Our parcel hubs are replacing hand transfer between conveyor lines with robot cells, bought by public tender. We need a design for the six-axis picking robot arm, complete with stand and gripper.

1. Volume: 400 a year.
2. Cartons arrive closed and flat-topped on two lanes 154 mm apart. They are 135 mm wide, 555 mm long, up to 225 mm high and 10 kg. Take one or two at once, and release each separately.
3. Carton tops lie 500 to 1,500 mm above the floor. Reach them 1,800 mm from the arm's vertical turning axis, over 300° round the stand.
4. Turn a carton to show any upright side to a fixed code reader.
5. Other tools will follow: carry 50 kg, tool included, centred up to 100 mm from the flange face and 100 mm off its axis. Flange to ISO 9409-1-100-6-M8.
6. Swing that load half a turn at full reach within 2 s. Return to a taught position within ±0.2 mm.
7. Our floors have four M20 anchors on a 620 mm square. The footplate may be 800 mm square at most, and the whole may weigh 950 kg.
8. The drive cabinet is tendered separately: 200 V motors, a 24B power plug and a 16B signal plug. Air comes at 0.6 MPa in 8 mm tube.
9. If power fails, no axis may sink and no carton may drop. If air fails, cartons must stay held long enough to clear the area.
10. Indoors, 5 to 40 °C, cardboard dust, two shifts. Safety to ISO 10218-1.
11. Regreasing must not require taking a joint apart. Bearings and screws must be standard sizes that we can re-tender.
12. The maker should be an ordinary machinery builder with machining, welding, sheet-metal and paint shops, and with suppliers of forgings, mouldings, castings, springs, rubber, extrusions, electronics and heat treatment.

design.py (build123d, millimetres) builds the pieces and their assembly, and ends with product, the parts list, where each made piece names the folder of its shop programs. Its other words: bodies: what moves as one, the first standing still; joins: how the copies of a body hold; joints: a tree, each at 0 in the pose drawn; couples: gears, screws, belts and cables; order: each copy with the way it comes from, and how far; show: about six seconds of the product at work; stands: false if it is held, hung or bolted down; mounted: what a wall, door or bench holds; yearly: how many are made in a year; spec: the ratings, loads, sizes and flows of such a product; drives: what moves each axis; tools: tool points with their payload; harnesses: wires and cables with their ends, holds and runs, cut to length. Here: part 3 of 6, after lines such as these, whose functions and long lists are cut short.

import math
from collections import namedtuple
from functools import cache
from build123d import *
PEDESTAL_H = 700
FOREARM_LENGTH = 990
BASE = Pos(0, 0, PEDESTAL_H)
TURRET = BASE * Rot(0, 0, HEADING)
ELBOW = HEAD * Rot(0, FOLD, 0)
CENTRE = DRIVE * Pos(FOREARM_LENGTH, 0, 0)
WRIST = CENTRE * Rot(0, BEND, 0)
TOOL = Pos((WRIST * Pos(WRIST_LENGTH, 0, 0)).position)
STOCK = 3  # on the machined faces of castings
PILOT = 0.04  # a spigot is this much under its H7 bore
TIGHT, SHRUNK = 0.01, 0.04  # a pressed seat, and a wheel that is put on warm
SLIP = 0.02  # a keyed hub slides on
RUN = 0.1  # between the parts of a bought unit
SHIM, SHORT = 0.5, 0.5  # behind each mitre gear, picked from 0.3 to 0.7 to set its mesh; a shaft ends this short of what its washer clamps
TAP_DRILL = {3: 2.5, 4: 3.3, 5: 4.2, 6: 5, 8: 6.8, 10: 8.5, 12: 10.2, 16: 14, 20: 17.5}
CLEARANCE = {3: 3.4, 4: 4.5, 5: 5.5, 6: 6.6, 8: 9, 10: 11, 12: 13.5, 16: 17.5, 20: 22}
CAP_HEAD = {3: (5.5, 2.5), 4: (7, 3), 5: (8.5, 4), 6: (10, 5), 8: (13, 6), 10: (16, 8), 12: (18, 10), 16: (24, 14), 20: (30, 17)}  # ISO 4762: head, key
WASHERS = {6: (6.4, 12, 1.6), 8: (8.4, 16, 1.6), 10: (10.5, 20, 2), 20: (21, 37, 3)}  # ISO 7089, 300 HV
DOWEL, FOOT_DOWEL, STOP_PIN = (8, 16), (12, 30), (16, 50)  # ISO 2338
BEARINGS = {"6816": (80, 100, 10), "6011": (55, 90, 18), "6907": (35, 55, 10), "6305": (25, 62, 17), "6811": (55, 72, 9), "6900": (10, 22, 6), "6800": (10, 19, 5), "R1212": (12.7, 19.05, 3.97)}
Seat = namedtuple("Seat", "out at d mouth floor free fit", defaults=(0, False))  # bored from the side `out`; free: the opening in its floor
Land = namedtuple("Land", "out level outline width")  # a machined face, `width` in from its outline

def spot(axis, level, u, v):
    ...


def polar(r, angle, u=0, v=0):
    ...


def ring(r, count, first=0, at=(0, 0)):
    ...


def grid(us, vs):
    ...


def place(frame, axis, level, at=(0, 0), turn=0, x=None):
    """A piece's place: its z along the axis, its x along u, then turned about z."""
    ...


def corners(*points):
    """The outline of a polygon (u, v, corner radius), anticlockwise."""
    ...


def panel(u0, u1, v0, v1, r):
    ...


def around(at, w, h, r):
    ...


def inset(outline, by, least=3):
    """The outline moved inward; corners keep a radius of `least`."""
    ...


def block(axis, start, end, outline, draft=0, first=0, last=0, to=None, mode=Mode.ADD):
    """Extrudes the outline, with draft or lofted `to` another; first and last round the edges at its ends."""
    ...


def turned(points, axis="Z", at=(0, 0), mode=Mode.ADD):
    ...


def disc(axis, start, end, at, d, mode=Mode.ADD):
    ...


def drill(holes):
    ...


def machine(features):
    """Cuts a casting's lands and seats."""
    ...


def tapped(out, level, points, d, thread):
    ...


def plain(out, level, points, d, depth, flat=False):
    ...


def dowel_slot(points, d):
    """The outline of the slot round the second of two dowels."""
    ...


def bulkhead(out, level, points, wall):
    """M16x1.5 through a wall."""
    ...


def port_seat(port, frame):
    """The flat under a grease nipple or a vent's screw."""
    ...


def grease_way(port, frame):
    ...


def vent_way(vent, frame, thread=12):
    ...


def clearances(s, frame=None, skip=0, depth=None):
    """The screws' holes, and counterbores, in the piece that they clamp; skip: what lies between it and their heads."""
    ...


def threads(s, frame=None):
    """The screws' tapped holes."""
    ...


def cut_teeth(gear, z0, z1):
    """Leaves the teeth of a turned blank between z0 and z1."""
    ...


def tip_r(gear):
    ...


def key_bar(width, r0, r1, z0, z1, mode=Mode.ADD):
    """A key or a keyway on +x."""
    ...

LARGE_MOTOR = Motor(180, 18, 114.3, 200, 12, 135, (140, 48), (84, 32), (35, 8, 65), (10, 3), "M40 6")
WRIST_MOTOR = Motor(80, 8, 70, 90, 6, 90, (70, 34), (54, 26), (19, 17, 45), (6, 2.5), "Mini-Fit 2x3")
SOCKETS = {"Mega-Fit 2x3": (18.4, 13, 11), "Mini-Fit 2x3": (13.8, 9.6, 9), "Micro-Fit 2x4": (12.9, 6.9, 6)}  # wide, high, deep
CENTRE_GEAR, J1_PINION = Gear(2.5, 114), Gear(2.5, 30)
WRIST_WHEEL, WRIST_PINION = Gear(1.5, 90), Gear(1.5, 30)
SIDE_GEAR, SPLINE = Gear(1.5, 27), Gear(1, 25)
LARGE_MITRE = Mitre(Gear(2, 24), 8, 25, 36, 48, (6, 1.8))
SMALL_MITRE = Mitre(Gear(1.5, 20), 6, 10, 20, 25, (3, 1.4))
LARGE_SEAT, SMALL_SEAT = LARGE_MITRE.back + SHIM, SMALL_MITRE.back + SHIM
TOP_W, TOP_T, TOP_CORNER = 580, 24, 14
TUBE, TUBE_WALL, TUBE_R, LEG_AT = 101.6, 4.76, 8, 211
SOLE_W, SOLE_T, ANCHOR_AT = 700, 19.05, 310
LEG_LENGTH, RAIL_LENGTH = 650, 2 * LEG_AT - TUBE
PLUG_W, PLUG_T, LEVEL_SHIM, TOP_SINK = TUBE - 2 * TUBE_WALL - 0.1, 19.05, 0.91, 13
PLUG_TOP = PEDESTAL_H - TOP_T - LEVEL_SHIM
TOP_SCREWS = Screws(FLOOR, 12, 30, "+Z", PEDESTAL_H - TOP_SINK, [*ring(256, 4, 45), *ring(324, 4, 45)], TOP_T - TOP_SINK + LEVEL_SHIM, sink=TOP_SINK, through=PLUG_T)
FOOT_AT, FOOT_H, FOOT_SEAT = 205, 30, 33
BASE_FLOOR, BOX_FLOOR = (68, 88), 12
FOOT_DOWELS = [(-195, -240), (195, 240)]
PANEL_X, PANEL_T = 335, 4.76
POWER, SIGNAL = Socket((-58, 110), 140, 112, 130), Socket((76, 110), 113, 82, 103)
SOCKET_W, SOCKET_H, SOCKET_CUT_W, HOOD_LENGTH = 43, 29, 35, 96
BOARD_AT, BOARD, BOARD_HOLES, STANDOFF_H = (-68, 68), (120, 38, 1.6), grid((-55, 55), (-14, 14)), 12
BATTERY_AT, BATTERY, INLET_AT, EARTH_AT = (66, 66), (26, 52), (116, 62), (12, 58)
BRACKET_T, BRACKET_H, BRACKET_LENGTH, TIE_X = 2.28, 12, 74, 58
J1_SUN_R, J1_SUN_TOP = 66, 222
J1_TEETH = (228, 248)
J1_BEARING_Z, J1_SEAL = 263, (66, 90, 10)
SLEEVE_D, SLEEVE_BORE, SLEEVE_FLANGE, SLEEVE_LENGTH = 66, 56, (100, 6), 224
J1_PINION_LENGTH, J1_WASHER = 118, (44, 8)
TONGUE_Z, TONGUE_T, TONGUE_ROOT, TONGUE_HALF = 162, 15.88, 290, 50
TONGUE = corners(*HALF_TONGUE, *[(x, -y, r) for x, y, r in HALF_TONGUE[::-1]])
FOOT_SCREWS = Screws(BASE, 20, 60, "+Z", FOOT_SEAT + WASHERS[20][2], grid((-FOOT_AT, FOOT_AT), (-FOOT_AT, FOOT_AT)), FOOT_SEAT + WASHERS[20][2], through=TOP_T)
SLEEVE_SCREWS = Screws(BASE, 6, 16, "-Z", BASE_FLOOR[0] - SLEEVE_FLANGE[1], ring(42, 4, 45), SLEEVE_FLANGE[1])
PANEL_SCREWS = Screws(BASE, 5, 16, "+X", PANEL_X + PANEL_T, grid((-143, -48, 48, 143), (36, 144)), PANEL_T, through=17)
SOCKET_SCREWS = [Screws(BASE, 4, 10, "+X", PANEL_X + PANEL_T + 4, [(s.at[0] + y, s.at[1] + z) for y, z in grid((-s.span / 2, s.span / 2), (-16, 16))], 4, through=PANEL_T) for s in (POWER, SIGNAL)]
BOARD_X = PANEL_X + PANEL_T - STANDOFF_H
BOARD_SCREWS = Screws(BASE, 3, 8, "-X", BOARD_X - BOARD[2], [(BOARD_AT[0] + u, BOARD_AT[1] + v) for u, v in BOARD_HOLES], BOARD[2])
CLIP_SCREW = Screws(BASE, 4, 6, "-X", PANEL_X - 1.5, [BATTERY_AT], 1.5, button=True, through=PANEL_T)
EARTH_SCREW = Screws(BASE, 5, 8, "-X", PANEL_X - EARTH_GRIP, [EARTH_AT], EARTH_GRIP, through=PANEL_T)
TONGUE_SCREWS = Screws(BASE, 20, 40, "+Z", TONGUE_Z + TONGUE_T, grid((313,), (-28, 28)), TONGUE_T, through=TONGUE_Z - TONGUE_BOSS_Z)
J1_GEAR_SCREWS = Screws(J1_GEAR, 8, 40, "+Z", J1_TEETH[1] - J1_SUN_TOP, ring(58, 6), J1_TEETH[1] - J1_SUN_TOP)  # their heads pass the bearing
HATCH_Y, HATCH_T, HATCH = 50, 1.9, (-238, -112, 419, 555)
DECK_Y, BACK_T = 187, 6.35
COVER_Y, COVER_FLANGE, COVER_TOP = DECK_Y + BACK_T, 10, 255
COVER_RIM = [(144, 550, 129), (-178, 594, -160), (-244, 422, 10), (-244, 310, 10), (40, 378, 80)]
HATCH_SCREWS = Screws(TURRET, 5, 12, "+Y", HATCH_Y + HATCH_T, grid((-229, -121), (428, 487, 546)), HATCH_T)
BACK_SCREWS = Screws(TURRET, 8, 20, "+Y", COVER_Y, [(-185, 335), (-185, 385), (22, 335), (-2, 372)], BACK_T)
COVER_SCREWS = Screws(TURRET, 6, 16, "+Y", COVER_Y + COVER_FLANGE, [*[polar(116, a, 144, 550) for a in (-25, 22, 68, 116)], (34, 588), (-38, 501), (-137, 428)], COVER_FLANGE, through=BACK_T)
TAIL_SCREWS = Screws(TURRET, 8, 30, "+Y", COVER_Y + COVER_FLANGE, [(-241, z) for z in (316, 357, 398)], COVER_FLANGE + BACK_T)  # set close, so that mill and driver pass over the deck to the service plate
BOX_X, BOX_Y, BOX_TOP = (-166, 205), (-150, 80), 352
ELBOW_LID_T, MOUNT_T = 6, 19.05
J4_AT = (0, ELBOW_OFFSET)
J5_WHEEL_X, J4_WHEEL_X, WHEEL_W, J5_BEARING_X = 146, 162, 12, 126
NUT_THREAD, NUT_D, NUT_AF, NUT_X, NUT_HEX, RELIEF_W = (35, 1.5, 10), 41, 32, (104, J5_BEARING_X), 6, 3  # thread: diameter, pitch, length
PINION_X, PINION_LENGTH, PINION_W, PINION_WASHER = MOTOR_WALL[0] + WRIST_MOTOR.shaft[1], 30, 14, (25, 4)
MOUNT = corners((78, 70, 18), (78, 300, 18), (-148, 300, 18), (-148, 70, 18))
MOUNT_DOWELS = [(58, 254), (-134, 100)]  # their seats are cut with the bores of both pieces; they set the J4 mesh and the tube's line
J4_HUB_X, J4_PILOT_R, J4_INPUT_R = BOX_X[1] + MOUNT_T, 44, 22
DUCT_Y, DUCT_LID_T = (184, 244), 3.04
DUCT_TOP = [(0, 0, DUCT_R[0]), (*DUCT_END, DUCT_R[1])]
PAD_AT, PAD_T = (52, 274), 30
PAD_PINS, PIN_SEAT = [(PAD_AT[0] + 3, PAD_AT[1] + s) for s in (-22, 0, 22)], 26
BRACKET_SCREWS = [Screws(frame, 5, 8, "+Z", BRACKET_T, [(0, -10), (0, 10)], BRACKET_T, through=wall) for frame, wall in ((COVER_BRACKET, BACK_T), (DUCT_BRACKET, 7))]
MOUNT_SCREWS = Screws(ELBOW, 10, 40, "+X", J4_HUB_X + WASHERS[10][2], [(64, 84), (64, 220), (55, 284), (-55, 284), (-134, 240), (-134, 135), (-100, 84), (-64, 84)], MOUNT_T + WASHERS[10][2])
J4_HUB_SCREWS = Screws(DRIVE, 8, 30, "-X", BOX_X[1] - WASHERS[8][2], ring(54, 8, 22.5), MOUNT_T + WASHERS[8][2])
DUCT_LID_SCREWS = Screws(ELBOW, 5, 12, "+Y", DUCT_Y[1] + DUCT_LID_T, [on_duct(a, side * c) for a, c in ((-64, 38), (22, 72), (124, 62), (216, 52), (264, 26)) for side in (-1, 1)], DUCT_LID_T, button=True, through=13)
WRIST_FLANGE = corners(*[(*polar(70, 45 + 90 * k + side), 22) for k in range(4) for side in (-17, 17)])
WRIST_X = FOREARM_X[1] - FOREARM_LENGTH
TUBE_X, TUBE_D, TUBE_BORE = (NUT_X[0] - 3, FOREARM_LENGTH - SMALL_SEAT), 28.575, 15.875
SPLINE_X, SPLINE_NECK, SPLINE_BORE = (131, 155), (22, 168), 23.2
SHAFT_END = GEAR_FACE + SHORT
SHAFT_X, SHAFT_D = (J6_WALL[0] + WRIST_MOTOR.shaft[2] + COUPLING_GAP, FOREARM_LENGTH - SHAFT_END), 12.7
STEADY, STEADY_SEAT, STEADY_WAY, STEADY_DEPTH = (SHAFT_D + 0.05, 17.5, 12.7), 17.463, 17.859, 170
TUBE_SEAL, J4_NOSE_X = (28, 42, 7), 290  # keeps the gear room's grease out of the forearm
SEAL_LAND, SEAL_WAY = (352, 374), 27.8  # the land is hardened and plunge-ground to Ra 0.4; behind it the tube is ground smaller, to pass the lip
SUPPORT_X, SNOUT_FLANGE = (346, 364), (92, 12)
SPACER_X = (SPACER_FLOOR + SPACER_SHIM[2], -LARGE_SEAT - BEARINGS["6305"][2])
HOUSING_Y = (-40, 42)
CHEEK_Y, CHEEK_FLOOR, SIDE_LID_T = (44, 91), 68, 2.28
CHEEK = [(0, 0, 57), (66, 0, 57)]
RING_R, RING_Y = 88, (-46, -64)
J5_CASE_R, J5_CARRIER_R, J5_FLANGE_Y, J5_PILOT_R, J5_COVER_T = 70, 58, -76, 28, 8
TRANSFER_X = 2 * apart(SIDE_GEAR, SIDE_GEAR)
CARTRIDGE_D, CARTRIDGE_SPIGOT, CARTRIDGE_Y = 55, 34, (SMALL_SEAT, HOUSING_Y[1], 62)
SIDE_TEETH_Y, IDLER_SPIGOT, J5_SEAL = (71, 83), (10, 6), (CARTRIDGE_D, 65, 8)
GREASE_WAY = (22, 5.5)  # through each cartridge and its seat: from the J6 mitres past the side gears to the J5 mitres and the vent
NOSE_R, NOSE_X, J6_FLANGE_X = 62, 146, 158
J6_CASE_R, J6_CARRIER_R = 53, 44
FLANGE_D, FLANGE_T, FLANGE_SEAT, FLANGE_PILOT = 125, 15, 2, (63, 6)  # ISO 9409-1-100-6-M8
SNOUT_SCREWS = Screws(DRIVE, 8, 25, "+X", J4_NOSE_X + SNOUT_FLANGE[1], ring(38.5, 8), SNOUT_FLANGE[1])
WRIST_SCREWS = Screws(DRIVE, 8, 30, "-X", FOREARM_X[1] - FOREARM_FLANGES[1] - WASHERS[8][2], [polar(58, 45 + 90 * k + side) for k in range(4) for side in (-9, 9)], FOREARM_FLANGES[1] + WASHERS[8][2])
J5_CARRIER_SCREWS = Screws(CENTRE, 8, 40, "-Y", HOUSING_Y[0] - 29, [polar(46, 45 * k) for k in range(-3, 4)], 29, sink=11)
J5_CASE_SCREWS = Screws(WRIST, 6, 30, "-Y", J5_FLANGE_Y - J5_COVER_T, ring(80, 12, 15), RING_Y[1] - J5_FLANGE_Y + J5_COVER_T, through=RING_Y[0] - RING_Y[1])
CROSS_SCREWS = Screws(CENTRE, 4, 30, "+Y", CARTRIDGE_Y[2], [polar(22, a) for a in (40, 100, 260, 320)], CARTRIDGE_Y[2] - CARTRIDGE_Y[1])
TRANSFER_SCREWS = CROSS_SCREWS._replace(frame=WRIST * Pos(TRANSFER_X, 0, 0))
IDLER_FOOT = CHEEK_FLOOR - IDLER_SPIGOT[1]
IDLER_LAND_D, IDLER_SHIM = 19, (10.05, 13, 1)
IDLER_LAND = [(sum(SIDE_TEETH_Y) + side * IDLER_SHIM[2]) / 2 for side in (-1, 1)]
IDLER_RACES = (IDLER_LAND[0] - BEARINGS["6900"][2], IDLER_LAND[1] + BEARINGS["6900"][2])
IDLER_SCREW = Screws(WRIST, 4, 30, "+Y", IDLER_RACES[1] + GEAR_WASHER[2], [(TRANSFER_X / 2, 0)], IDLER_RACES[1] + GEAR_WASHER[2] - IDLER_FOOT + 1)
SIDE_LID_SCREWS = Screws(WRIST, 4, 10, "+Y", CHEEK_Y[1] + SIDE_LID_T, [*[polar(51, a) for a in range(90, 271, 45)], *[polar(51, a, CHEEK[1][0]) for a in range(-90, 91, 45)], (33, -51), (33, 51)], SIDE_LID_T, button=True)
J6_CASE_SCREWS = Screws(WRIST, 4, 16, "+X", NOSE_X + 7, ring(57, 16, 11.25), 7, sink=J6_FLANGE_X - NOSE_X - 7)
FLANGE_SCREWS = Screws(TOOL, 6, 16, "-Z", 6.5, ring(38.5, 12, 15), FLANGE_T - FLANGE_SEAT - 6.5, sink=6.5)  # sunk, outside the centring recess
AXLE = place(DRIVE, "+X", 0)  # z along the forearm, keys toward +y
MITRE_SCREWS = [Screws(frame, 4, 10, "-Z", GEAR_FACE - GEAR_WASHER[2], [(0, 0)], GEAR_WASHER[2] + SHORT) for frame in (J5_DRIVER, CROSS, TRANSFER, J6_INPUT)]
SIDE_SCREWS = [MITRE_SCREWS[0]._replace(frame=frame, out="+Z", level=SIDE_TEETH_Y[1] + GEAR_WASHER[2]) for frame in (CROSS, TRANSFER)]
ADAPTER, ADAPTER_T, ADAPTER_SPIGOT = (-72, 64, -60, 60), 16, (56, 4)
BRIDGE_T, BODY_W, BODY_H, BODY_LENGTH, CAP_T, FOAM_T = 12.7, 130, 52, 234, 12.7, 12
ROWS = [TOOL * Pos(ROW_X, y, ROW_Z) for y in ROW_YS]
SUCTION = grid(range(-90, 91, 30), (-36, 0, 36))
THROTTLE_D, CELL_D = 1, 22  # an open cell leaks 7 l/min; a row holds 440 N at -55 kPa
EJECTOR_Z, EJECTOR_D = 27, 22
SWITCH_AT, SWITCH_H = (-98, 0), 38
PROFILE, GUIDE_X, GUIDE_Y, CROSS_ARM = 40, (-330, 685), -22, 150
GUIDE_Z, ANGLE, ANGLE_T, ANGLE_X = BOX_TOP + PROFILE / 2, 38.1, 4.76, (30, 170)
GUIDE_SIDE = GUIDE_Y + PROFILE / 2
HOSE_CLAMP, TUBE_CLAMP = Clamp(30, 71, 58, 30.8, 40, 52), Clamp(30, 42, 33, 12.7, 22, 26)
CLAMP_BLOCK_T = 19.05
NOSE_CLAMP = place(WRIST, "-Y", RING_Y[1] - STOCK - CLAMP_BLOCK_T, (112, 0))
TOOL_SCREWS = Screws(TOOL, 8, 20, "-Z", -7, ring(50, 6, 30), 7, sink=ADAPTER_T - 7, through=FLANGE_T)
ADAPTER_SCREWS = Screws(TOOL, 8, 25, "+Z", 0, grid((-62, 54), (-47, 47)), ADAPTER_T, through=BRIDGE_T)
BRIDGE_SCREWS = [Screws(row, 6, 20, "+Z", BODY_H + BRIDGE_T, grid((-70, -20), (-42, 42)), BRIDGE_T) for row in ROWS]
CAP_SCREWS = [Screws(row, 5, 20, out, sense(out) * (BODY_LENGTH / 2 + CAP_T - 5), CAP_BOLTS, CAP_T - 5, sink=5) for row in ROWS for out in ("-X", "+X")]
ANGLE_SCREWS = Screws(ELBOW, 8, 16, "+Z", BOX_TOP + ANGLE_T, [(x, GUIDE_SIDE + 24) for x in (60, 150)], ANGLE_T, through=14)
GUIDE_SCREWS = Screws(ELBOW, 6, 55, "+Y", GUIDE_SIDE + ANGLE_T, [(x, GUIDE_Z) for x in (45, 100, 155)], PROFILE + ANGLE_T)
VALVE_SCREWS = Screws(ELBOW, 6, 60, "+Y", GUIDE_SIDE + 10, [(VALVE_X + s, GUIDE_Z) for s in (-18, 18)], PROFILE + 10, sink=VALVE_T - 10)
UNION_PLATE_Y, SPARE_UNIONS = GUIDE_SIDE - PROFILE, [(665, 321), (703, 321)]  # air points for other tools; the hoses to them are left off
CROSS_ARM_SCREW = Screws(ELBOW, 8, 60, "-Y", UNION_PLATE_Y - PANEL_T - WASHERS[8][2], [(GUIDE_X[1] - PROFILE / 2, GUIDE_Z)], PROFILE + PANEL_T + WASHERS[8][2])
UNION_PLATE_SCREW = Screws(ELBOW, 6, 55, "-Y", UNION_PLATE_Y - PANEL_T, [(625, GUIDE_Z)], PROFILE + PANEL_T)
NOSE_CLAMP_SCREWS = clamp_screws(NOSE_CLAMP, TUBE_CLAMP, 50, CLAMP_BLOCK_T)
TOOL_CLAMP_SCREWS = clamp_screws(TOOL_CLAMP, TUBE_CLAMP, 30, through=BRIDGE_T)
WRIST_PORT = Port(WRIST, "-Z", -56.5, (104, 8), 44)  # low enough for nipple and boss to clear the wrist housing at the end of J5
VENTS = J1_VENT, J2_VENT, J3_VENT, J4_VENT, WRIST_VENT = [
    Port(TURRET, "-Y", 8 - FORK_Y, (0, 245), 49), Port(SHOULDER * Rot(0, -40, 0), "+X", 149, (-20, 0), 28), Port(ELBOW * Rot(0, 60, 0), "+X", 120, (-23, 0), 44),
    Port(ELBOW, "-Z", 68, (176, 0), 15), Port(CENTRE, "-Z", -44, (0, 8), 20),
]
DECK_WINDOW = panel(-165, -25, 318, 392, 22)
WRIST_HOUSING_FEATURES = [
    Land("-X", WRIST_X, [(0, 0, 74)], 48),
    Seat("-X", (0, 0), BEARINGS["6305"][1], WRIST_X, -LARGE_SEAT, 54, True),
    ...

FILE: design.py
WRIST_HOUSING_HOLES = [*threads(WRIST_SCREWS, CENTRE), *threads(J5_CARRIER_SCREWS), *threads(CROSS_SCREWS), *vent_way(WRIST_VENT, CENTRE, 17), *plain("+Y", HOUSING_Y[1], [(GREASE_WAY[0], 0)], GREASE_WAY[1], 24)]

@cache
def wrist_housing_casting():
    cut, (right, left) = Mode.SUBTRACT, HOUSING_Y
    with BuildPart(mode=Mode.PRIVATE) as boss:  # it falls toward the J5 axis, where the swing body's cheek sweeps over it
        block("Y", -16, 0, [(-24, 0, 13.5), (0, 0, 13.5)], draft=10, last=2)
    with BuildPart(mode=Mode.PRIVATE) as slot:  # for the zeroing gauge
        block("Y", -5, 5, [(-23, 0, 5), (-1, 0, 5)])
    boss_at = Pos(-74, CHEEK_Y[0] - 3, 0) * Rot(0, 0, -5)
    with BuildPart() as housing:
        block("X", WRIST_X - STOCK, WRIST_X + 28, WRIST_FLANGE, draft=2, last=6)
        turned([(0, WRIST_X + 10), (56, WRIST_X + 10), (56, WRIST_X + 26), (44, WRIST_X + 32, 10), (39, -75, 100), (39, -10), (0, -10)], "X")
        turned([(0, right - STOCK), (65, right - STOCK), (65, -29, 4), (42, -10, 14), (41, left + STOCK), (0, left + STOCK)], "Y")
        add(boss_at * boss.part)
        add(boss_at * slot.part, mode=cut)
        block("Z", -30, WRIST_VENT.level - 3, [(*WRIST_VENT.at, 18)], draft=5, last=2)
        block("Z", WRIST_VENT.level, WRIST_VENT.level - 5, [(*WRIST_VENT.at, 10)], draft=-10, mode=cut)  # the vent's screw lies sunk in its boss
        block("Z", -55, -68, [(-23, -25, 3.5)], draft=-5, mode=cut)  # zero mark
        race = BEARINGS["6305"][1] / 2 - STOCK
        turned([(0, WRIST_X - 10), (race, WRIST_X - 10), (race, -LARGE_SEAT - STOCK), (27, -LARGE_SEAT - STOCK), (27, 0), (0, 0)], "X", mode=cut)
        turned([(0, -60), (J5_PILOT_R - STOCK, -60), (J5_PILOT_R - STOCK, -33), (31, -29), (31, 16, 4), (24, 23), (CARTRIDGE_SPIGOT / 2 - STOCK, 23), (CARTRIDGE_SPIGOT / 2 - STOCK, 60), (0, 60)], "Y", mode=cut)
    return housing.part


def make_wrist_housing():
    with BuildPart() as housing:
        add(wrist_housing_casting())
        machine(WRIST_HOUSING_FEATURES)
        drill(WRIST_HOUSING_HOLES)
    return housing.part


SUPPORT_Y = CHEEK_Y[0] + 1
J5_SEAL_Y = SUPPORT_Y + BEARINGS["6811"][2] + 0.5
SWING_FEATURES = [
    Land("-Y", RING_Y[1], [(0, 0, RING_R + 2)], 26),
    Seat("-Y", (0, 0), 2 * J5_CASE_R, RING_Y[1], RING_Y[0] + 1, 0, True),
    Seat("-Y", (0, 0), BEARINGS["6811"][1] - TIGHT, CHEEK_Y[0], SUPPORT_Y + BEARINGS["6811"][2], J5_SEAL[1] - 2 * STOCK, True),
    Land("+Y", CHEEK_Y[1], inset(CHEEK, -2), 20),
    Seat("+Y", (0, 0), J5_SEAL[1], CHEEK_FLOOR + 1, J5_SEAL_Y - 1, 0, True),
    Seat("+Y", (TRANSFER_X / 2, 0), 20, CHEEK_FLOOR + 1, CHEEK_FLOOR),
    Seat("+Y", (TRANSFER_X, 0), CARTRIDGE_D + 1, CHEEK_FLOOR + 1, CARTRIDGE_Y[1], CARTRIDGE_SPIGOT - 2 * STOCK),
    Seat("+Y", (TRANSFER_X, 0), CARTRIDGE_SPIGOT, CARTRIDGE_Y[1], 19, 0, True),
    Land("+X", NOSE_X, [(0, 0, NOSE_R + 2)], 24),
    Seat("+X", (0, 0), 2 * J6_CASE_R, NOSE_X, NOSE_X - 17, 0, True),
]
SWING_HOLES = [
    *threads(J5_CASE_SCREWS), *threads(SIDE_LID_SCREWS), *threads(TRANSFER_SCREWS, WRIST), *threads(J6_CASE_SCREWS),
    *threads(NOSE_CLAMP_SCREWS, WRIST), *grease_way(WRIST_PORT, WRIST), *plain("+Y", CARTRIDGE_Y[1], [(TRANSFER_X + GREASE_WAY[0], 0)], GREASE_WAY[1], 25),
]
IDLER_SEAT, IDLER_THREAD = plain("+Y", CHEEK_FLOOR, IDLER_SCREW.points, IDLER_SPIGOT[0], IDLER_SPIGOT[1] + 1, flat=True), threads(IDLER_SCREW)


@cache
def swing_casting():
    cut, (inner, outer) = Mode.SUBTRACT, CHEEK_Y
    with BuildPart() as body:
        turned([(0, 84), (38, 84, 10), (NOSE_R - 1, 112, 20), (NOSE_R, NOSE_X + STOCK), (0, NOSE_X + STOCK)], "X")
        block("Y", -54, 52, corners((52, 0, 20), (98, -54, 16), (132, -46, 12), (132, 46, 12), (98, 54, 16)), first=8)
        turned([(0, -47), (68, -47), (68, -27), (45, -8), (45, 40), (0, 40)], "Y", mode=cut)  # clears the wrist housing
        block("Y", RING_Y[0], RING_Y[1] - STOCK, [(0, 0, RING_R), (92, 0, 44)], first=4)
        block("Y", inner, outer + STOCK, inset(CHEEK, -1), to=CHEEK, first=6)
        block("Y", inner - 8, inner + 2, [(TRANSFER_X, 0, CARTRIDGE_D / 2 + 6.5)], first=3)  # under the second cartridge
        block("Z", -40, WRIST_PORT.level - 1, [(*WRIST_PORT.at, 15.5)], draft=12, last=4)
        block("X", -CHEEK[0][2] + 3, -CHEEK[0][2] - 5, panel(inner + 4, inner + 30, 2, 10, 3), mode=cut)  # slot for the zeroing gauge
        block("Y", CHEEK_FLOOR + 1, outer + 10, inset(CHEEK, 12), mode=cut)
        disc("Y", -80, RING_Y[0] + 1, (0, 0), 2 * (J5_CASE_R - STOCK), cut)
        disc("Y", 30, 80, (0, 0), J5_SEAL[1] - 2 * STOCK, cut)
        disc("Y", 30, SUPPORT_Y + BEARINGS["6811"][2] - STOCK, (0, 0), BEARINGS["6811"][1] - 2 * STOCK, cut)
        turned([(0, 2), (18, 2, 6), (18, 20), (14, 22), (14, CARTRIDGE_Y[1] + STOCK), (25, CARTRIDGE_Y[1] + STOCK), (25, 80), (0, 80)], "Y", (TRANSFER_X, 0), cut)
        turned([(0, 80), (19, 80, 4), (19, 110), (46, 113, 3), (J6_CASE_R + 2, 122, 3), (J6_CASE_R + 2, NOSE_X - 17), (J6_CASE_R - STOCK, NOSE_X - 14), (J6_CASE_R - STOCK, 160), (0, 160)], "X", mode=cut)
        port_seat(WRIST_PORT, WRIST)
    return body.part


def make_swing_body():
    with BuildPart() as body:
        add(swing_casting())
        machine(SWING_FEATURES)
        drill(SWING_HOLES + IDLER_SEAT + IDLER_THREAD)
    return body.part


# ---------------------------------------------------------------- pedestal, plates and lids
def make_plate(outline, t, holes=(), windows=()):
    with BuildPart() as plate:
        block("Z", 0, t, outline)
        for window in windows:
            block("Z", -1, t + 1, window, mode=Mode.SUBTRACT)
        if holes:
            drill(holes)
    return plate.part


def laid_flat(frame, axis, level):
    """The place of a plate whose x and y are the frame's u and v, with its z from `level` on."""
    return frame * Plane(spot(axis, level, 0, 0), x_dir=spot(axis, 0, 1, 0), z_dir=spot(axis, 0, 1, 0).cross(spot(axis, 0, 0, 1))).location


TOP_AT = Pos(0, 0, PEDESTAL_H - TOP_T)
TOP_HOLES = [*threads(FOOT_SCREWS, TOP_AT), *clearances(TOP_SCREWS, TOP_AT, depth=TOP_T - TOP_SINK)]
TOP_DOWELS = plain("+Z", TOP_T, FOOT_DOWELS, FOOT_DOWEL[0], FOOT_DOWEL[1] / 2 + 1)
VENT_D = 6
TOP = corners(*[(*polar(side * (TOP_W / 2 - TOP_CORNER), 90 * k + 90, *polar(TOP_W / 2, 90 * k)), 3) for k in range(4) for side in (-1, 1)])
SOLE, SOLE_WINDOW = around((0, 0), SOLE_W, SOLE_W, 20), around((0, 0), 280, 280, 20)
ANCHOR_HOLES = plain("+Z", SOLE_T, grid((-ANCHOR_AT, ANCHOR_AT), (-ANCHOR_AT, ANCHOR_AT)), CLEARANCE[20], SOLE_T + 1)


def make_pedestal_top():
    return make_plate(TOP, TOP_T, TOP_HOLES + TOP_DOWELS)


LEG_PLACES = [Rot(0, 0, turn) * Pos(LEG_AT, LEG_AT) for turn in (180, 90, 270, 0)]
PLUG, PLUG_AT, LEVEL_SHIM_AT = around((0, 0), PLUG_W, PLUG_W, 4), Pos(LEG_AT, LEG_AT, PLUG_TOP - PLUG_T), Pos(LEG_AT, LEG_AT, PLUG_TOP)
LEG_SCREWS = TOP_SCREWS._replace(points=TOP_SCREWS.points[::4], sink=0)
TIP_ROOM = [(FOOT_AT - LEG_AT, FOOT_AT - LEG_AT, CLEARANCE[20] / 2)]  # under the base's screw
PLUG_HOLES, LEVEL_SHIM_HOLES = threads(LEG_SCREWS, PLUG_AT), clearances(LEG_SCREWS, LEVEL_SHIM_AT, TOP_T - TOP_SINK)


def make_leg_plug():
    return make_plate(PLUG, PLUG_T, PLUG_HOLES, [TIP_ROOM])


def make_level_shim():
    return make_plate(PLUG, LEVEL_SHIM, LEVEL_SHIM_HOLES, [TIP_ROOM])


def make_pedestal_sole():
    return make_plate(SOLE, SOLE_T, ANCHOR_HOLES, [SOLE_WINDOW])


def tube_vent(length):
    return plain("+X", TUBE / 2, [(0, length / 2)], VENT_D, TUBE_WALL + 1)


def make_tube(length):
    with BuildPart() as tube:
        with BuildSketch():
            RectangleRounded(TUBE, TUBE, TUBE_R)
            RectangleRounded(TUBE - 2 * TUBE_WALL, TUBE - 2 * TUBE_WALL, TUBE_R - TUBE_WALL, mode=Mode.SUBTRACT)
        extrude(amount=length)
        drill(tube_vent(length))
    return tube.part


def make_pedestal_leg():
    return make_tube(LEG_LENGTH)


def make_pedestal_rail():
    return make_tube(RAIL_LENGTH)


HATCH_AT = laid_flat(TURRET, "Y", HATCH_Y + HATCH_T)
BACK_AT = laid_flat(TURRET, "Y", COVER_Y)
MOUNT_AT = laid_flat(ELBOW, "X", BOX_X[1])
DUCT_LID_AT = laid_flat(ELBOW, "Y", DUCT_Y[1] + DUCT_LID_T)
SIDE_LID_AT = laid_flat(WRIST, "Y", CHEEK_Y[1] + SIDE_LID_T)
PANEL_AT = laid_flat(BASE, "X", PANEL_X)
PAD_PLACE = place(ELBOW, "+Y", BOX_Y[1], PAD_AT)
BACK_TAPS = [*threads(COVER_SCREWS, BACK_AT), *threads(BRACKET_SCREWS[0], BACK_AT)]
MOUNT_BORE = Seat("+Z", J4_AT, 2 * J4_PILOT_R, MOUNT_T, -0.5, 0, True)
MOUNT_DOWEL_HOLE, MOUNT_SLOT = plain("+Z", MOUNT_T, MOUNT_DOWELS[:1], DOWEL[0], MOUNT_T + 0.9, flat=True), dowel_slot(MOUNT_DOWELS, DOWEL[0])
STANDOFF_HOLE = 4.2
PAD = corners((-17, -30, 4), (0, -42, 5), (17, -30, 4), (17, 30, 4), (0, 42, 5), (-17, 30, 4))

# A flat piece: outline, thickness, holes and windows
Flat = namedtuple("Flat", "outline t holes windows", defaults=((),))
CONNECTOR_PLATE = Flat(panel(-152, 152, 27, 153, 6), PANEL_T, [
    *clearances(PANEL_SCREWS, PANEL_AT), *[h for s in (*SOCKET_SCREWS, CLIP_SCREW, EARTH_SCREW) for h in threads(s, PANEL_AT)],
    *plain("+Z", PANEL_T, BOARD_SCREWS.points, STANDOFF_HOLE, PANEL_T + 1), *bulkhead("+Z", PANEL_T, [INLET_AT], PANEL_T),
], [around(s.at, s.cut, SOCKET_CUT_W, 3) for s in (POWER, SIGNAL)])
SERVICE_PLATE = Flat(panel(*HATCH, 9), HATCH_T, clearances(HATCH_SCREWS, HATCH_AT))
COVER_BACK = Flat(inset(COVER_RIM, -1), BACK_T, [*clearances(BACK_SCREWS, BACK_AT), *clearances(TAIL_SCREWS, BACK_AT, COVER_FLANGE), *BACK_TAPS], [DECK_WINDOW, [(146, 562, 84)]])
J4_MOUNT = Flat(MOUNT, MOUNT_T, [h for s in (MOUNT_SCREWS, J4_HUB_SCREWS) for h in clearances(s, MOUNT_AT, WASHERS[s.d][2])])
DUCT_LID = Flat(inset(DUCT_TOP, 0.5), DUCT_LID_T, clearances(DUCT_LID_SCREWS, DUCT_LID_AT))
SIDE_LID = Flat(inset(CHEEK, 0.5), SIDE_LID_T, clearances(SIDE_LID_SCREWS, SIDE_LID_AT))
STOP_PAD = Flat(PAD, PAD_T, plain("-Z", 0, [(x - PAD_AT[0], PAD_AT[1] - z) for x, z in PAD_PINS], STOP_PIN[0] - 0.5, STOP_PIN[1] - PIN_SEAT + 1, flat=True))


TONGUE_AT = BASE * Pos(0, 0, TONGUE_Z)
TONGUE_HOLES = clearances(TONGUE_SCREWS, TONGUE_AT)


def make_stop_tongue():
    return make_plate(TONGUE, TONGUE_T, TONGUE_HOLES)


def make_connector_plate():
    return make_plate(*CONNECTOR_PLATE)


BOARD_PLACE = place(BASE, "-X", BOARD_X, BOARD_AT, x="-Y")


def make_encoder_board():
    return make_plate(around((0, 0), *BOARD[:2], 2), BOARD[2], plain("+Z", BOARD[2], BOARD_HOLES, 3.2, BOARD[2] + 1))


BRACKET_FOOT, BRACKET_W, BRACKET_NECK = 14, 34, (14, 16)


def make_tie_bracket():
    t, riser = BRACKET_T, BRACKET_FOOT
    with BuildPart() as bracket:
        with BuildSketch(Plane.XZ) as profile:
            Polygon((-riser, 0), (riser + t, 0), (riser + t, BRACKET_H), (BRACKET_LENGTH, BRACKET_H), (BRACKET_LENGTH, BRACKET_H + t), (riser, BRACKET_H + t), (riser, t), (-riser, t), align=None)
            for corner, radius in (((riser + t, 0), 2 * t), ((riser, t), t), ((riser + t, BRACKET_H), t), ((riser, BRACKET_H + t), 2 * t)):
                fillet(profile.vertices().sort_by_distance((*corner, 0))[0], radius)
        extrude(amount=BRACKET_W / 2, both=True)
        for side in (-1, 1):
            block("Z", 0, 2 * BRACKET_H, around((TIE_X, side * (BRACKET_NECK[1] + BRACKET_W) / 2), BRACKET_NECK[0], BRACKET_W, 3), mode=Mode.SUBTRACT)
        drill(clearances(BRACKET_SCREWS[0]))
    return bracket.part


def make_service_plate():
    return make_plate(*SERVICE_PLATE)


def make_cover_back():
    return make_plate(*COVER_BACK)


def make_j4_mount():
    with BuildPart() as mount:
        add(make_plate(*J4_MOUNT))
        machine([MOUNT_BORE])
        drill(MOUNT_DOWEL_HOLE)
        block("Z", -1, MOUNT_T + 1, MOUNT_SLOT, mode=Mode.SUBTRACT)
    return mount.part


def make_duct_lid():
    return make_plate(*DUCT_LID)


def make_side_lid():
    return make_plate(*SIDE_LID)


def make_stop_pad():
    return make_plate(*STOP_PAD)


# ---------------------------------------------------------------- turned pieces
# A turned piece is its outside and its bore, each (r, z) with z rising.
def eased(outside, bore=(), by=0.5):
    """Breaks the edges at both ends of a turned piece, on its outside and in its bore."""
    def ends(points, side):
        (r0, z0), (r1, z1) = points[0], points[-1]
        return [(r0 - side * by, z0), (r0, z0 + by), *points[1:-1], (r1, z1 - by), (r1 - side * by, z1)]
    return ends(outside, 1), ends(bore, -1) if bore else []


def lathe(outside, bore):
    turned([*outside, *(bore[::-1] or [(0, outside[-1][1]), (0, outside[0][1])])])


def steps(*stages, start=0):
    """(r, z) of a row of (diameter, z at its end)."""
    levels = [start, *[z for d, z in stages]]
    return [(d / 2, z) for (d, end), begin in zip(stages, levels) for z in (begin, end)]


def make_turned(shape, holes=()):
    with BuildPart() as piece:
        lathe(*shape)
        if holes:
            drill(holes)
    return piece.part


SLEEVE_AT = place(BASE, "+Z", BASE_FLOOR[0])
SLEEVE = eased(steps((SLEEVE_FLANGE[0], 0), (SLEEVE_D - PILOT, SLEEVE_LENGTH), start=-SLEEVE_FLANGE[1]), steps((SLEEVE_BORE, SLEEVE_LENGTH), start=-SLEEVE_FLANGE[1]), 1.5)


def make_cable_sleeve():
    return make_turned(SLEEVE, clearances(SLEEVE_SCREWS, SLEEVE_AT))


CENTRE_TEETH = tuple(z - J1_SUN_TOP for z in J1_TEETH)
CENTRE_JOURNAL = (J1_BEARING_Z - J1_SUN_TOP, J1_BEARING_Z - J1_SUN_TOP + BEARINGS["6816"][2])
CENTRE_BLANK = eased(steps((152, CENTRE_TEETH[0]), (2 * tip_r(CENTRE_GEAR), CENTRE_TEETH[1]), (86, CENTRE_JOURNAL[0]), (BEARINGS["6816"][0] + TIGHT, CENTRE_JOURNAL[1]), start=-4), steps((2 * J1_SUN_R, 0), (SLEEVE_D + 4, CENTRE_JOURNAL[1]), start=-4))


def make_centre_gear():
    with BuildPart() as gear:
        lathe(*CENTRE_BLANK)
        cut_teeth(CENTRE_GEAR, *CENTRE_TEETH)
        drill(clearances(J1_GEAR_SCREWS))
    return gear.part


# A keyed gear: its blank, its teeth and where they lie, and its keyway (wide, out to).
Keyed = namedtuple("Keyed", "blank gear span keyway")
J1_PINION_CUT = Keyed(eased(steps((2 * tip_r(J1_PINION), 26), (52, J1_PINION_LENGTH)), steps((LARGE_MOTOR.shaft[0], J1_PINION_LENGTH))), J1_PINION, (0, 26), (10, 20.8))
WRIST_PINION_CUT = Keyed(eased(steps((2 * tip_r(WRIST_PINION), PINION_W), (32, PINION_LENGTH)), steps((WRIST_MOTOR.shaft[0], PINION_LENGTH))), WRIST_PINION, (0, PINION_W), (6, 12.3))
J4_WHEEL_CUT = Keyed(eased(steps((2 * tip_r(WRIST_WHEEL), WHEEL_W), (66, 30)), steps((2 * J4_INPUT_R - SHRUNK, 30))), WRIST_WHEEL, (0, WHEEL_W), (8, 24.5))
J5_HUB = J5_WHEEL_X - J5_BEARING_X
J5_SPAN, J5_RELIEF = (-NUT_THREAD[2], J5_HUB + WHEEL_W), (NUT_THREAD[0] - 2.3, SHORT)  # the thread's relief ends under the bearing
J5_BLANK = eased(steps((NUT_THREAD[0], J5_RELIEF[1]), (BEARINGS["6907"][0] + TIGHT, BEARINGS["6907"][2]), (41, J5_HUB), (2 * tip_r(WRIST_WHEEL), J5_SPAN[1]), start=J5_SPAN[0]), steps((SPLINE_BORE, J5_SPAN[1]), start=J5_SPAN[0]), 0.8)
SPLINE_GAP = [(tip_r(SPLINE) - 2, -1.08), (tip_r(SPLINE) + 0.03, -0.47), (tip_r(SPLINE) + 0.03, 0.47), (tip_r(SPLINE) - 2, 1.08)]  # straight flanks, 0.03 off the tube's teeth
SPLINE_HOLE = [polar(v, turn + 90, *polar(u, turn)) for turn in (360 * k / SPLINE.teeth for k in range(SPLINE.teeth)) for u, v in SPLINE_GAP]


def make_keyed(cut):
    with BuildPart() as gear:
        lathe(*cut.blank)
        cut_teeth(cut.gear, *cut.span)
        key_bar(cut.keyway[0], 0, cut.keyway[1], -1, cut.blank[0][-1][1] + 1, Mode.SUBTRACT)
    return gear.part


def make_j1_pinion():
    return make_keyed(J1_PINION_CUT)


def make_wrist_pinion():
    return make_keyed(WRIST_PINION_CUT)


def make_j4_wheel():
    return make_keyed(J4_WHEEL_CUT)


def make_j5_wheel():
    with BuildPart() as wheel:
        lathe(*J5_BLANK)
        cut_teeth(WRIST_WHEEL, J5_HUB, J5_SPAN[1])
        turned([(r, z) for r, back in ((J5_RELIEF[0] / 2, 1), (NUT_D / 2, -1)) for z in (J5_RELIEF[1] - RELIEF_W, J5_RELIEF[1])[::back]], mode=Mode.SUBTRACT)
        with BuildSketch(Plane.XY.offset(J5_SPAN[0])):
            Polygon(*SPLINE_HOLE, align=None)
        extrude(amount=J5_SPAN[1] - J5_SPAN[0], mode=Mode.SUBTRACT)
    return wheel.part


NUT_FLOOR = NUT_X[1] - NUT_THREAD[2] - RELIEF_W
NUT_BORE, NUT_RING = SPLINE_NECK[0] + 0.4, (SPLINE_NECK[0] / 2 + 1.6, NUT_X[0] + 4.5, 2)  # the O-ring: its groove's radius, level and cord
NUT_BLANK = eased(steps((NUT_D, NUT_X[1]), start=NUT_X[0]), steps((NUT_BORE, NUT_FLOOR), (NUT_THREAD[0], NUT_X[1]), start=NUT_X[0]))
NUT_GROOVES = [(NUT_THREAD[0] + 0.5, NUT_FLOOR, RELIEF_W), (2 * NUT_RING[0], NUT_RING[1] - 2.65 / 2, 2.65)]  # diameter, from, width
NUT_HEXAGON = corners(*[(*p, 1) for p in ring(NUT_AF / math.sqrt(3), 6)])


def make_seal_nut():
    with BuildPart() as nut:
        lathe(*NUT_BLANK)
        for d, start, width in NUT_GROOVES:
            disc("Z", start, start + width, (0, 0), d, Mode.SUBTRACT)
        with BuildPart(mode=Mode.SUBTRACT):
            disc("Z", NUT_X[0], NUT_X[0] + NUT_HEX, (0, 0), NUT_D + 2)
            block("Z", NUT_X[0], NUT_X[0] + NUT_HEX, NUT_HEXAGON, mode=Mode.SUBTRACT)
    return nut.part


# DIN 6885 keys: wide, high, long, depth of the seat
Key = namedtuple("Key", "w h length seat")
TUBE_KEY, MITRE_KEY = Key(6, 4, 16, 2.5), Key(3, 3, 10, 1.8)
INPUT_KEY = (TUBE_KEY, LARGE_MITRE.bore / 2, 39.5)
TUBE_KEYS = [(*INPUT_KEY[:2], FOREARM_LENGTH - INPUT_KEY[2])]
SHAFT_KEYS = [(MITRE_KEY, SMALL_MITRE.bore / 2, FOREARM_LENGTH - 19)]
SIDE_KEYS = [(MITRE_KEY, SMALL_MITRE.bore / 2, z) for z in (19, SIDE_TEETH_Y[0] + 5.5)]


def key_outline(key, z):
    reach = (key.length - key.w) / 2
    return [(0, z - reach, key.w / 2), (0, z + reach, key.w / 2)]


def key_seats(seats):
    for key, r, z in seats:
        block("X", r - key.seat, r + 1, key_outline(key, z), mode=Mode.SUBTRACT)


def make_key(key):
    with BuildPart() as bar:
        block("X", 0, key.h, inset(key_outline(key, 0), 0.005, 1))
    return bar.part


# Each wrist shaft is one piece, a drawn tube and a bright bar, whose ends are ground true to each other.
TUBE_SHAPE = eased(steps((SPLINE_NECK[0], SPLINE_X[0]), (2 * tip_r(SPLINE), SPLINE_X[1]), SPLINE_NECK, (SEAL_WAY, SEAL_LAND[0]), (TUBE_SEAL[0], SEAL_LAND[1]), (TUBE_D, FOREARM_LENGTH + SPACER_X[1]), (LARGE_MITRE.bore + TIGHT, TUBE_X[1]), start=TUBE_X[0]),
                   steps((BEARINGS["R1212"][1] - TIGHT, TUBE_X[0] + BEARINGS["R1212"][2]), (TUBE_BORE, TUBE_X[1] - BEARINGS["6800"][2]), (BEARINGS["6800"][1] - TIGHT, TUBE_X[1]), start=TUBE_X[0]))
TUBE_SHAPE[0][1] = (SPLINE_NECK[0] / 2, TUBE_X[0] + 2)  # lead-in of the O-ring,
TUBE_SHAPE[0][3:4] = [(SPLINE_NECK[0] / 2 + 0.5, SPLINE_X[0]), (tip_r(SPLINE), SPLINE_X[0] + 2)]  # of the spline,
TUBE_SHAPE[0][8:10] = [(SEAL_WAY / 2 - 1, SPLINE_NECK[1]), (SEAL_WAY / 2, SPLINE_NECK[1] + 3), (SEAL_WAY / 2, SEAL_LAND[0] - 2)]  # and of the lip seal
STEADY_WAYS, STEADY_SEATS = ([h for out, end in zip(("-Z", "+Z"), TUBE_X) for h in plain(out, end, [(0, 0)], d, depth)] for d, depth in ((STEADY_WAY, STEADY_DEPTH - STEADY[2] - 2), (STEADY_SEAT, STEADY_DEPTH)))
SHAFT_SHAPE = eased(steps((SHAFT_D, TUBE_X[1] - BEARINGS["6800"][2]), (SMALL_MITRE.bore, SHAFT_X[1]), start=SHAFT_X[0]))
SHAFT_HOLES = threads(MITRE_SCREWS[0], AXLE)


def make_shaft(shape, seats=(), holes=()):
    with BuildPart() as shaft:
        lathe(*shape)
        key_seats(seats)
        if holes:
            drill(holes)
    return shaft.part


def make_tube_shaft():
    with BuildPart() as tube:
        add(make_shaft(TUBE_SHAPE, TUBE_KEYS, STEADY_WAYS + STEADY_SEATS))
        cut_teeth(SPLINE, *SPLINE_X)
    return tube.part

def make_inner_shaft():
    return make_shaft(SHAFT_SHAPE, SHAFT_KEYS, SHAFT_HOLES)


SNOUT_END = SUPPORT_X[1] + 2
SNOUT = eased(steps((48 + 2 * RUN - PILOT, J4_NOSE_X), (SNOUT_FLANGE[0], SNOUT_SCREWS.level), (62, SUPPORT_X[0] - SHORT), (BEARINGS["6011"][0] - SLIP, SNOUT_END), start=J4_NOSE_X - 5),
              steps((34, SNOUT_END - TUBE_SEAL[2]), (TUBE_SEAL[1], SNOUT_END), start=J4_NOSE_X - 5), 1)
SNOUT_HOLES = clearances(SNOUT_SCREWS, AXLE)


def make_snout():
    return make_turned(SNOUT, SNOUT_HOLES)


SIDE_SHAFT = eased(steps((SMALL_MITRE.bore, CARTRIDGE_Y[2]), (13, SIDE_TEETH_Y[0]), (SMALL_MITRE.bore - SLIP, SIDE_TEETH_Y[1] - SHORT), start=SHAFT_END), by=0.3)
SIDE_SHAFT_HOLES = [*threads(MITRE_SCREWS[1]), *threads(SIDE_SCREWS[0])]
SIDE_WIDTH = SIDE_TEETH_Y[1] - SIDE_TEETH_Y[0]
SIDE_GEAR_CUT = Keyed(eased(steps((2 * tip_r(SIDE_GEAR), SIDE_WIDTH)), steps((SMALL_MITRE.bore, SIDE_WIDTH)), 0.3), SIDE_GEAR, (0, SIDE_WIDTH), (3, 6.4))


def make_side_shaft():
    return make_shaft(SIDE_SHAFT, SIDE_KEYS, SIDE_SHAFT_HOLES)


def make_side_gear():
    return make_keyed(SIDE_GEAR_CUT)


IDLER_BORE = BEARINGS["6900"][1] - TIGHT
IDLER_BLANK = eased(steps((2 * tip_r(SIDE_GEAR), SIDE_TEETH_Y[1]), start=SIDE_TEETH_Y[0]), steps((IDLER_BORE, IDLER_LAND[0]), (IDLER_LAND_D, IDLER_LAND[1]), (IDLER_BORE, SIDE_TEETH_Y[1]), start=SIDE_TEETH_Y[0]))
IDLER_PIN = eased(steps((IDLER_SPIGOT[0] - TIGHT, CHEEK_FLOOR), (13, IDLER_RACES[0]), (BEARINGS["6900"][0], IDLER_RACES[1] - SHORT), start=IDLER_FOOT), steps((6, IDLER_RACES[1] - SHORT), start=IDLER_FOOT), 0.3)


def make_idler():
    with BuildPart() as idler:
        lathe(*IDLER_BLANK)
        cut_teeth(SIDE_GEAR, *SIDE_TEETH_Y)
    return idler.part


def make_idler_pin():
    return make_turned(IDLER_PIN)


CARTRIDGE = eased(steps((CARTRIDGE_SPIGOT - PILOT, CARTRIDGE_Y[1]), (CARTRIDGE_D - SLIP, CARTRIDGE_Y[2]), start=CARTRIDGE_Y[0]),
                  steps((BEARINGS["6900"][1] - TIGHT, CARTRIDGE_Y[0] + BEARINGS["6900"][2]), (19, CARTRIDGE_Y[2] - BEARINGS["6900"][2]), (BEARINGS["6900"][1] - TIGHT, CARTRIDGE_Y[2]), start=CARTRIDGE_Y[0]))
CARTRIDGE_AT = place(CENTRE, "+Y", 0)
CARTRIDGE_HOLES = [*clearances(CROSS_SCREWS, CARTRIDGE_AT), *plain("+Z", CARTRIDGE_Y[2], [(GREASE_WAY[0], 0)], GREASE_WAY[1], CARTRIDGE_Y[2] - CARTRIDGE_Y[1] + 0.2)]
RACE_Y = (CARTRIDGE_Y[0] + BEARINGS["6900"][2], CARTRIDGE_Y[2] - BEARINGS["6900"][2])
RACE_SPACER = eased(steps((13, RACE_Y[1]), start=RACE_Y[0]), steps((10.1, RACE_Y[1]), start=RACE_Y[0]), 0.2)  # between the inner rings, as long as the cartridge's land
SPACER = eased(steps((BEARINGS["6305"][1] - PILOT, SPACER_X[1]), start=SPACER_X[0]), steps((54, SPACER_X[1]), start=SPACER_X[0]))


def make_cartridge():
    return make_turned(CARTRIDGE, CARTRIDGE_HOLES)


def make_race_spacer():
    return make_turned(RACE_SPACER)


def make_bearing_spacer():
    return make_turned(SPACER)


J5_COVER_AT = place(WRIST, "-Y", J5_FLANGE_Y)
J5_COVER = ([(RING_R - 0.5, 0), (RING_R, 0.5), (RING_R, J5_COVER_T - 1), (RING_R - 1, J5_COVER_T), (73, J5_COVER_T), (68, 15)], [(66.5, 0), (66, 0.5), (66, 5), (62, 11), (0, 11)])


def make_j5_cover():
    with BuildPart() as cover:
        turned([*J5_COVER[0], (0, J5_COVER[0][-1][1]), *J5_COVER[1][::-1]])
        drill(clearances(J5_CASE_SCREWS, J5_COVER_AT, depth=J5_COVER_T))
    return cover.part


TOOL_FLANGE = eased(steps((FLANGE_D, FLANGE_T)), steps((FLANGE_PILOT[0], FLANGE_PILOT[1]), (20, FLANGE_T - FLANGE_SEAT), (2 * J6_CARRIER_R, FLANGE_T)))
DOWEL_AT = polar(50, 180)
FLANGE_HOLES = [*clearances(FLANGE_SCREWS), *threads(TOOL_SCREWS)]
FLANGE_DOWEL = plain("-Z", 0, [DOWEL_AT], DOWEL[0], 9)


def make_tool_flange():
    return make_turned(TOOL_FLANGE, FLANGE_HOLES + FLANGE_DOWEL)


# ---------------------------------------------------------------- gripper and hose guide
ADAPTER_HOLES = [*clearances(TOOL_SCREWS), *clearances(ADAPTER_SCREWS)]
ADAPTER_SLOT = dowel_slot([(0, 0), DOWEL_AT], DOWEL[0])  # the spigot centres the adapter, and the dowel only clocks it


def make_adapter():
    with BuildPart() as adapter:
        block("Z", -ADAPTER_T, 0, panel(*ADAPTER, 8))
        disc("Z", 0, ADAPTER_SPIGOT[1], (0, 0), FLANGE_PILOT[0] - PILOT)
        disc("Z", -ADAPTER_T, ADAPTER_SPIGOT[1], (0, 0), ADAPTER_SPIGOT[0], Mode.SUBTRACT)
        block("Z", -ADAPTER_T, 0, ADAPTER_SLOT, mode=Mode.SUBTRACT)
        drill(ADAPTER_HOLES)
    return adapter.part


BRIDGE_AT = TOOL * Pos(0, 0, -ADAPTER_T - BRIDGE_T)
GRIPPER_BRIDGE = Flat(corners((-147, -54, 8), (64, -60, 8), (64, 60, 8), (-24, 90, 30), (-70, 208, 8), (-147, 208, 8)), BRIDGE_T,
                      [*[h for s in BRIDGE_SCREWS for h in clearances(s, BRIDGE_AT)], *threads(ADAPTER_SCREWS, BRIDGE_AT), *threads(TOOL_CLAMP_SCREWS, BRIDGE_AT)],
                      [panel(-122, -98, -26, 26, 10), panel(-124, -96, 128, 180, 10), panel(-130, -90, 60, 96, 10)])


def make_bridge():
    return make_plate(*GRIPPER_BRIDGE)


BODY_SIDE = [(65, 0), (65, 11), (63.5, 12), (65, 13), (65, 40), (62, 48), (55, BODY_H), *[(y + s, BODY_H - 1.5 * (s == 0)) for y in (30, 18) for s in (2, 0, -2)]]
BODY_SECTION = [*BODY_SIDE, *[(-y, z) for y, z in BODY_SIDE[::-1]]]
BODY_ROOM = [(-49, 5), (49, 5), (49, 17), (60, 19), (60, 25), (49, 27), (49, 36), (34, 36), (32, 46), (-32, 46), (-34, 36), (-49, 36), (-49, 27), (-60, 25), (-60, 19), (-49, 17)]
BODY_HOLES = [*threads(BRIDGE_SCREWS[0]), *threads(CAP_SCREWS[0]), *threads(CAP_SCREWS[1]), *plain("-Z", 0, SUCTION, THROTTLE_D, 5.5), *tapped("+Z", BODY_H, [SWITCH_AT], 8, 9)]


def make_gripper_body():
    with BuildPart() as body:
        with BuildSketch(Plane.YZ):
            Polygon(*BODY_SECTION, align=None)
            Polygon(*BODY_ROOM, align=None, mode=Mode.SUBTRACT)
        extrude(amount=BODY_LENGTH / 2, both=True)
        drill(BODY_HOLES)
    return body.part


CAP_AT = laid_flat(ROWS[0], "X", BODY_LENGTH / 2)
END_CAP = Flat(corners((-BODY_W / 2, 0, 1.5), (BODY_W / 2, 0, 1.5), (BODY_W / 2, BODY_H, 12), (-BODY_W / 2, BODY_H, 12)), CAP_T,
               [*clearances(CAP_SCREWS[1], CAP_AT), *plain("+Z", CAP_T, [(0, EJECTOR_Z)], EJECTOR_D, CAP_T + 1)])
FOAM_PAD = Flat(around((0, 0), BODY_LENGTH + 2 * CAP_T, BODY_W, 3), FOAM_T, plain("+Z", FOAM_T, SUCTION, CELL_D, FOAM_T + 1))


def make_end_cap():
    return make_plate(*END_CAP)


def make_foam():
    return make_plate(*FOAM_PAD)


CLAMP_BLOCK_AT = NOSE_CLAMP * Pos(0, 0, -CLAMP_BLOCK_T)
CLAMP_BLOCK = Flat(around((0, 0), TUBE_CLAMP.length, TUBE_CLAMP.width + 6, 6), CLAMP_BLOCK_T, clearances(NOSE_CLAMP_SCREWS._replace(sink=0), CLAMP_BLOCK_AT, TUBE_CLAMP.seat))


def make_clamp_block():  # lifts the hoses over the J5 cover
    return make_plate(*CLAMP_BLOCK)


SLOT = [(20, -4), (16, -4), (16, -10), (13.5, -10), (8, -4.5), (8, 4.5), (13.5, 10), (16, 10), (16, 4), (20, 4), (20, 18), (18, 20)]
PROFILE_SECTION = [polar(v, 90 * k + 90, *polar(u, 90 * k)) for k in range(4) for u, v in SLOT]
GUIDE_AT = place(ELBOW, "+X", GUIDE_X[0], (GUIDE_Y, GUIDE_Z))
CROSS_ARM_AT = place(ELBOW, "+Y", GUIDE_SIDE, CROSS_ARM_SCREW.points[0])
GUIDE_HOLES = [*clearances(GUIDE_SCREWS, GUIDE_AT, ANGLE_T), *clearances(VALVE_SCREWS._replace(sink=0), GUIDE_AT, 10),
               *clearances(CROSS_ARM_SCREW, GUIDE_AT, PANEL_T + WASHERS[8][2]), *clearances(UNION_PLATE_SCREW, GUIDE_AT, PANEL_T)]


def make_profile(length, holes):
    with BuildPart() as profile:
        with BuildSketch():
            Polygon(*PROFILE_SECTION, align=None)
            Circle(TAP_DRILL[8] / 2, mode=Mode.SUBTRACT)
        extrude(amount=length)
        drill(holes)
    return profile.part


def make_hose_guide():
    return make_profile(GUIDE_X[1] - GUIDE_X[0], GUIDE_HOLES)


CROSS_ARM_HOLES = threads(CROSS_ARM_SCREW, CROSS_ARM_AT)


def make_cross_arm():
    return make_profile(CROSS_ARM, CROSS_ARM_HOLES)


UNION_PLATE_AT = laid_flat(ELBOW, "Y", UNION_PLATE_Y)
UNION_PLATE = Flat(panel(612, 725, 298, GUIDE_Z + PROFILE / 2, 3), PANEL_T, [
    *clearances(CROSS_ARM_SCREW, UNION_PLATE_AT, WASHERS[8][2]), *clearances(UNION_PLATE_SCREW, UNION_PLATE_AT), *bulkhead("+Z", PANEL_T, SPARE_UNIONS, PANEL_T),
])


def make_union_plate():
    return make_plate(*UNION_PLATE)


ANGLE_AT = place(ELBOW, "+X", ANGLE_X[0], (GUIDE_SIDE, BOX_TOP))
ANGLE_HOLES = [*clearances(ANGLE_SCREWS, ANGLE_AT), *clearances(GUIDE_SCREWS, ANGLE_AT, depth=ANGLE_T)]


def make_guide_angle():
    with BuildPart() as angle:
        with BuildSketch():
            Polygon((0, 0), (ANGLE, 0), (ANGLE, ANGLE_T), (ANGLE_T, ANGLE_T), (ANGLE_T, ANGLE), (0, ANGLE), align=None)
        extrude(amount=ANGLE_X[1] - ANGLE_X[0])
        drill(ANGLE_HOLES)
    return angle.part


# ---------------------------------------------------------------- bought: motors
# A motor's flange face is z = 0, its shaft points to +z, and its sockets lie on +x.
def motor_levels(m):
    return -m.stator, -m.stator - m.brake[1], -m.stator - m.brake[1] - m.encoder[1]


def motor_end_thread(m):
    return tapped("+Z", m.shaft[2], [(0, 0)], 10 if m.flange > 100 else 6, 24 if m.flange > 100 else 16)


def power_mouth(m):
    """Where the plug for phases, earth and brake sits, and the way it comes out."""
    body = m.flange / 2 - 2
    if m.plug in SOCKETS:
        return (body + SOCKETS[m.plug][2] + 1, 0, 12 - m.stator), (1, 0, 0)
    return (body + 24, 5, -m.stator / 2), (0, 1, 0)


def encoder_mouth(m):
    return (m.encoder[0] / 2 + 7, 0, motor_levels(m)[1] - m.encoder[1] / 2), (1, 0, 0)


def socket(plug, mouth):
    (wide, high, deep), (x, _, z) = SOCKETS[plug], mouth
    block("X", x - deep - 4, x, around((0, z), wide + 4, high + 4, 1.5))
    block("X", x - deep, x, around((0, z), wide + 0.4, high + 0.4, 0.2), mode=Mode.SUBTRACT)


def make_stator(m):
    h, body, journal = m.flange / 2, m.flange / 2 - 2, m.shaft[0] / 2 + 3
    flute = m.circle / 2 - CAP_HEAD[m.screw][0] / 2 - 1
    side = flute * math.sqrt(2) - body
    with BuildPart() as stator:
        block("Z", -m.plate, 0, panel(-h, h, -h, h, m.flange * 0.155 + 2))
        block("Z", -m.stator, -m.plate, corners(*[(*polar(s, 90 * k + 90, *polar(body, 90 * k)), 3) for k in range(4) for s in (-side, side)]))
        disc("Z", 0, 3, (0, 0), m.spigot - PILOT)
        mouth = power_mouth(m)[0]
        if m.plug in SOCKETS:
            socket(m.plug, mouth)
        else:
            block("X", body - 2, mouth[0], around((-20, mouth[2]), 30, 36, 6))
            turned([(0, -38), (20, -38, 12), (20, mouth[1]), (17, mouth[1]), (17, mouth[1] - 1), (0, mouth[1] - 1)], "Y", mouth[::2])
        turned([(0, 4), (journal + RUN, 4), (journal + RUN, -m.plate - 6), (h * 0.52, -m.plate - 6), (h * 0.52, 10 - m.stator), (journal + RUN, 10 - m.stator), (journal + RUN, -m.stator - 1), (0, -m.stator - 1)], mode=Mode.SUBTRACT)
        drill(plain("+Z", 0, ring(m.circle / 2, 4, 45), CLEARANCE[m.screw], m.plate + 0.2))
    return stator.part


def make_rotor(m):
    (d, shoulder, length), (_, brake, encoder) = m.shaft, motor_levels(m)
    magnets = m.flange * 0.52 - 1.5
    with BuildPart() as rotor:
        lathe(steps((10, brake + 2), (d + 6, 10.5 - m.stator), (magnets, -m.plate - 6.5), (d + 6, shoulder), (d - SLIP, length), start=encoder + 8), [])
        disc("Z", brake + m.brake[1] * 0.4, brake + m.brake[1] * 0.55, (0, 0), m.brake[0] * 0.72)  # brake disc
        disc("Z", encoder + 12, encoder + 13.5, (0, 0), m.encoder[0] * 0.6)  # code disc
        key_bar(m.key[0] - SLIP, 0, d / 2 + m.key[1], shoulder + 2, length - 2)
        drill(motor_end_thread(m))
    return rotor.part


def make_brake(m):
    (top, low, _), r, hub = motor_levels(m), m.brake[0] / 2, m.shaft[0] / 2 + 4
    gap = (low + m.brake[1] * 0.4 - 0.2, low + m.brake[1] * 0.55 + 0.2)
    with BuildPart() as brake:
        turned([(hub, top), (r, top), (r, low, 3), (hub, low), (hub, gap[0]), (r * 0.76, gap[0]), (r * 0.76, gap[1]), (hub, gap[1])])
    return brake.part
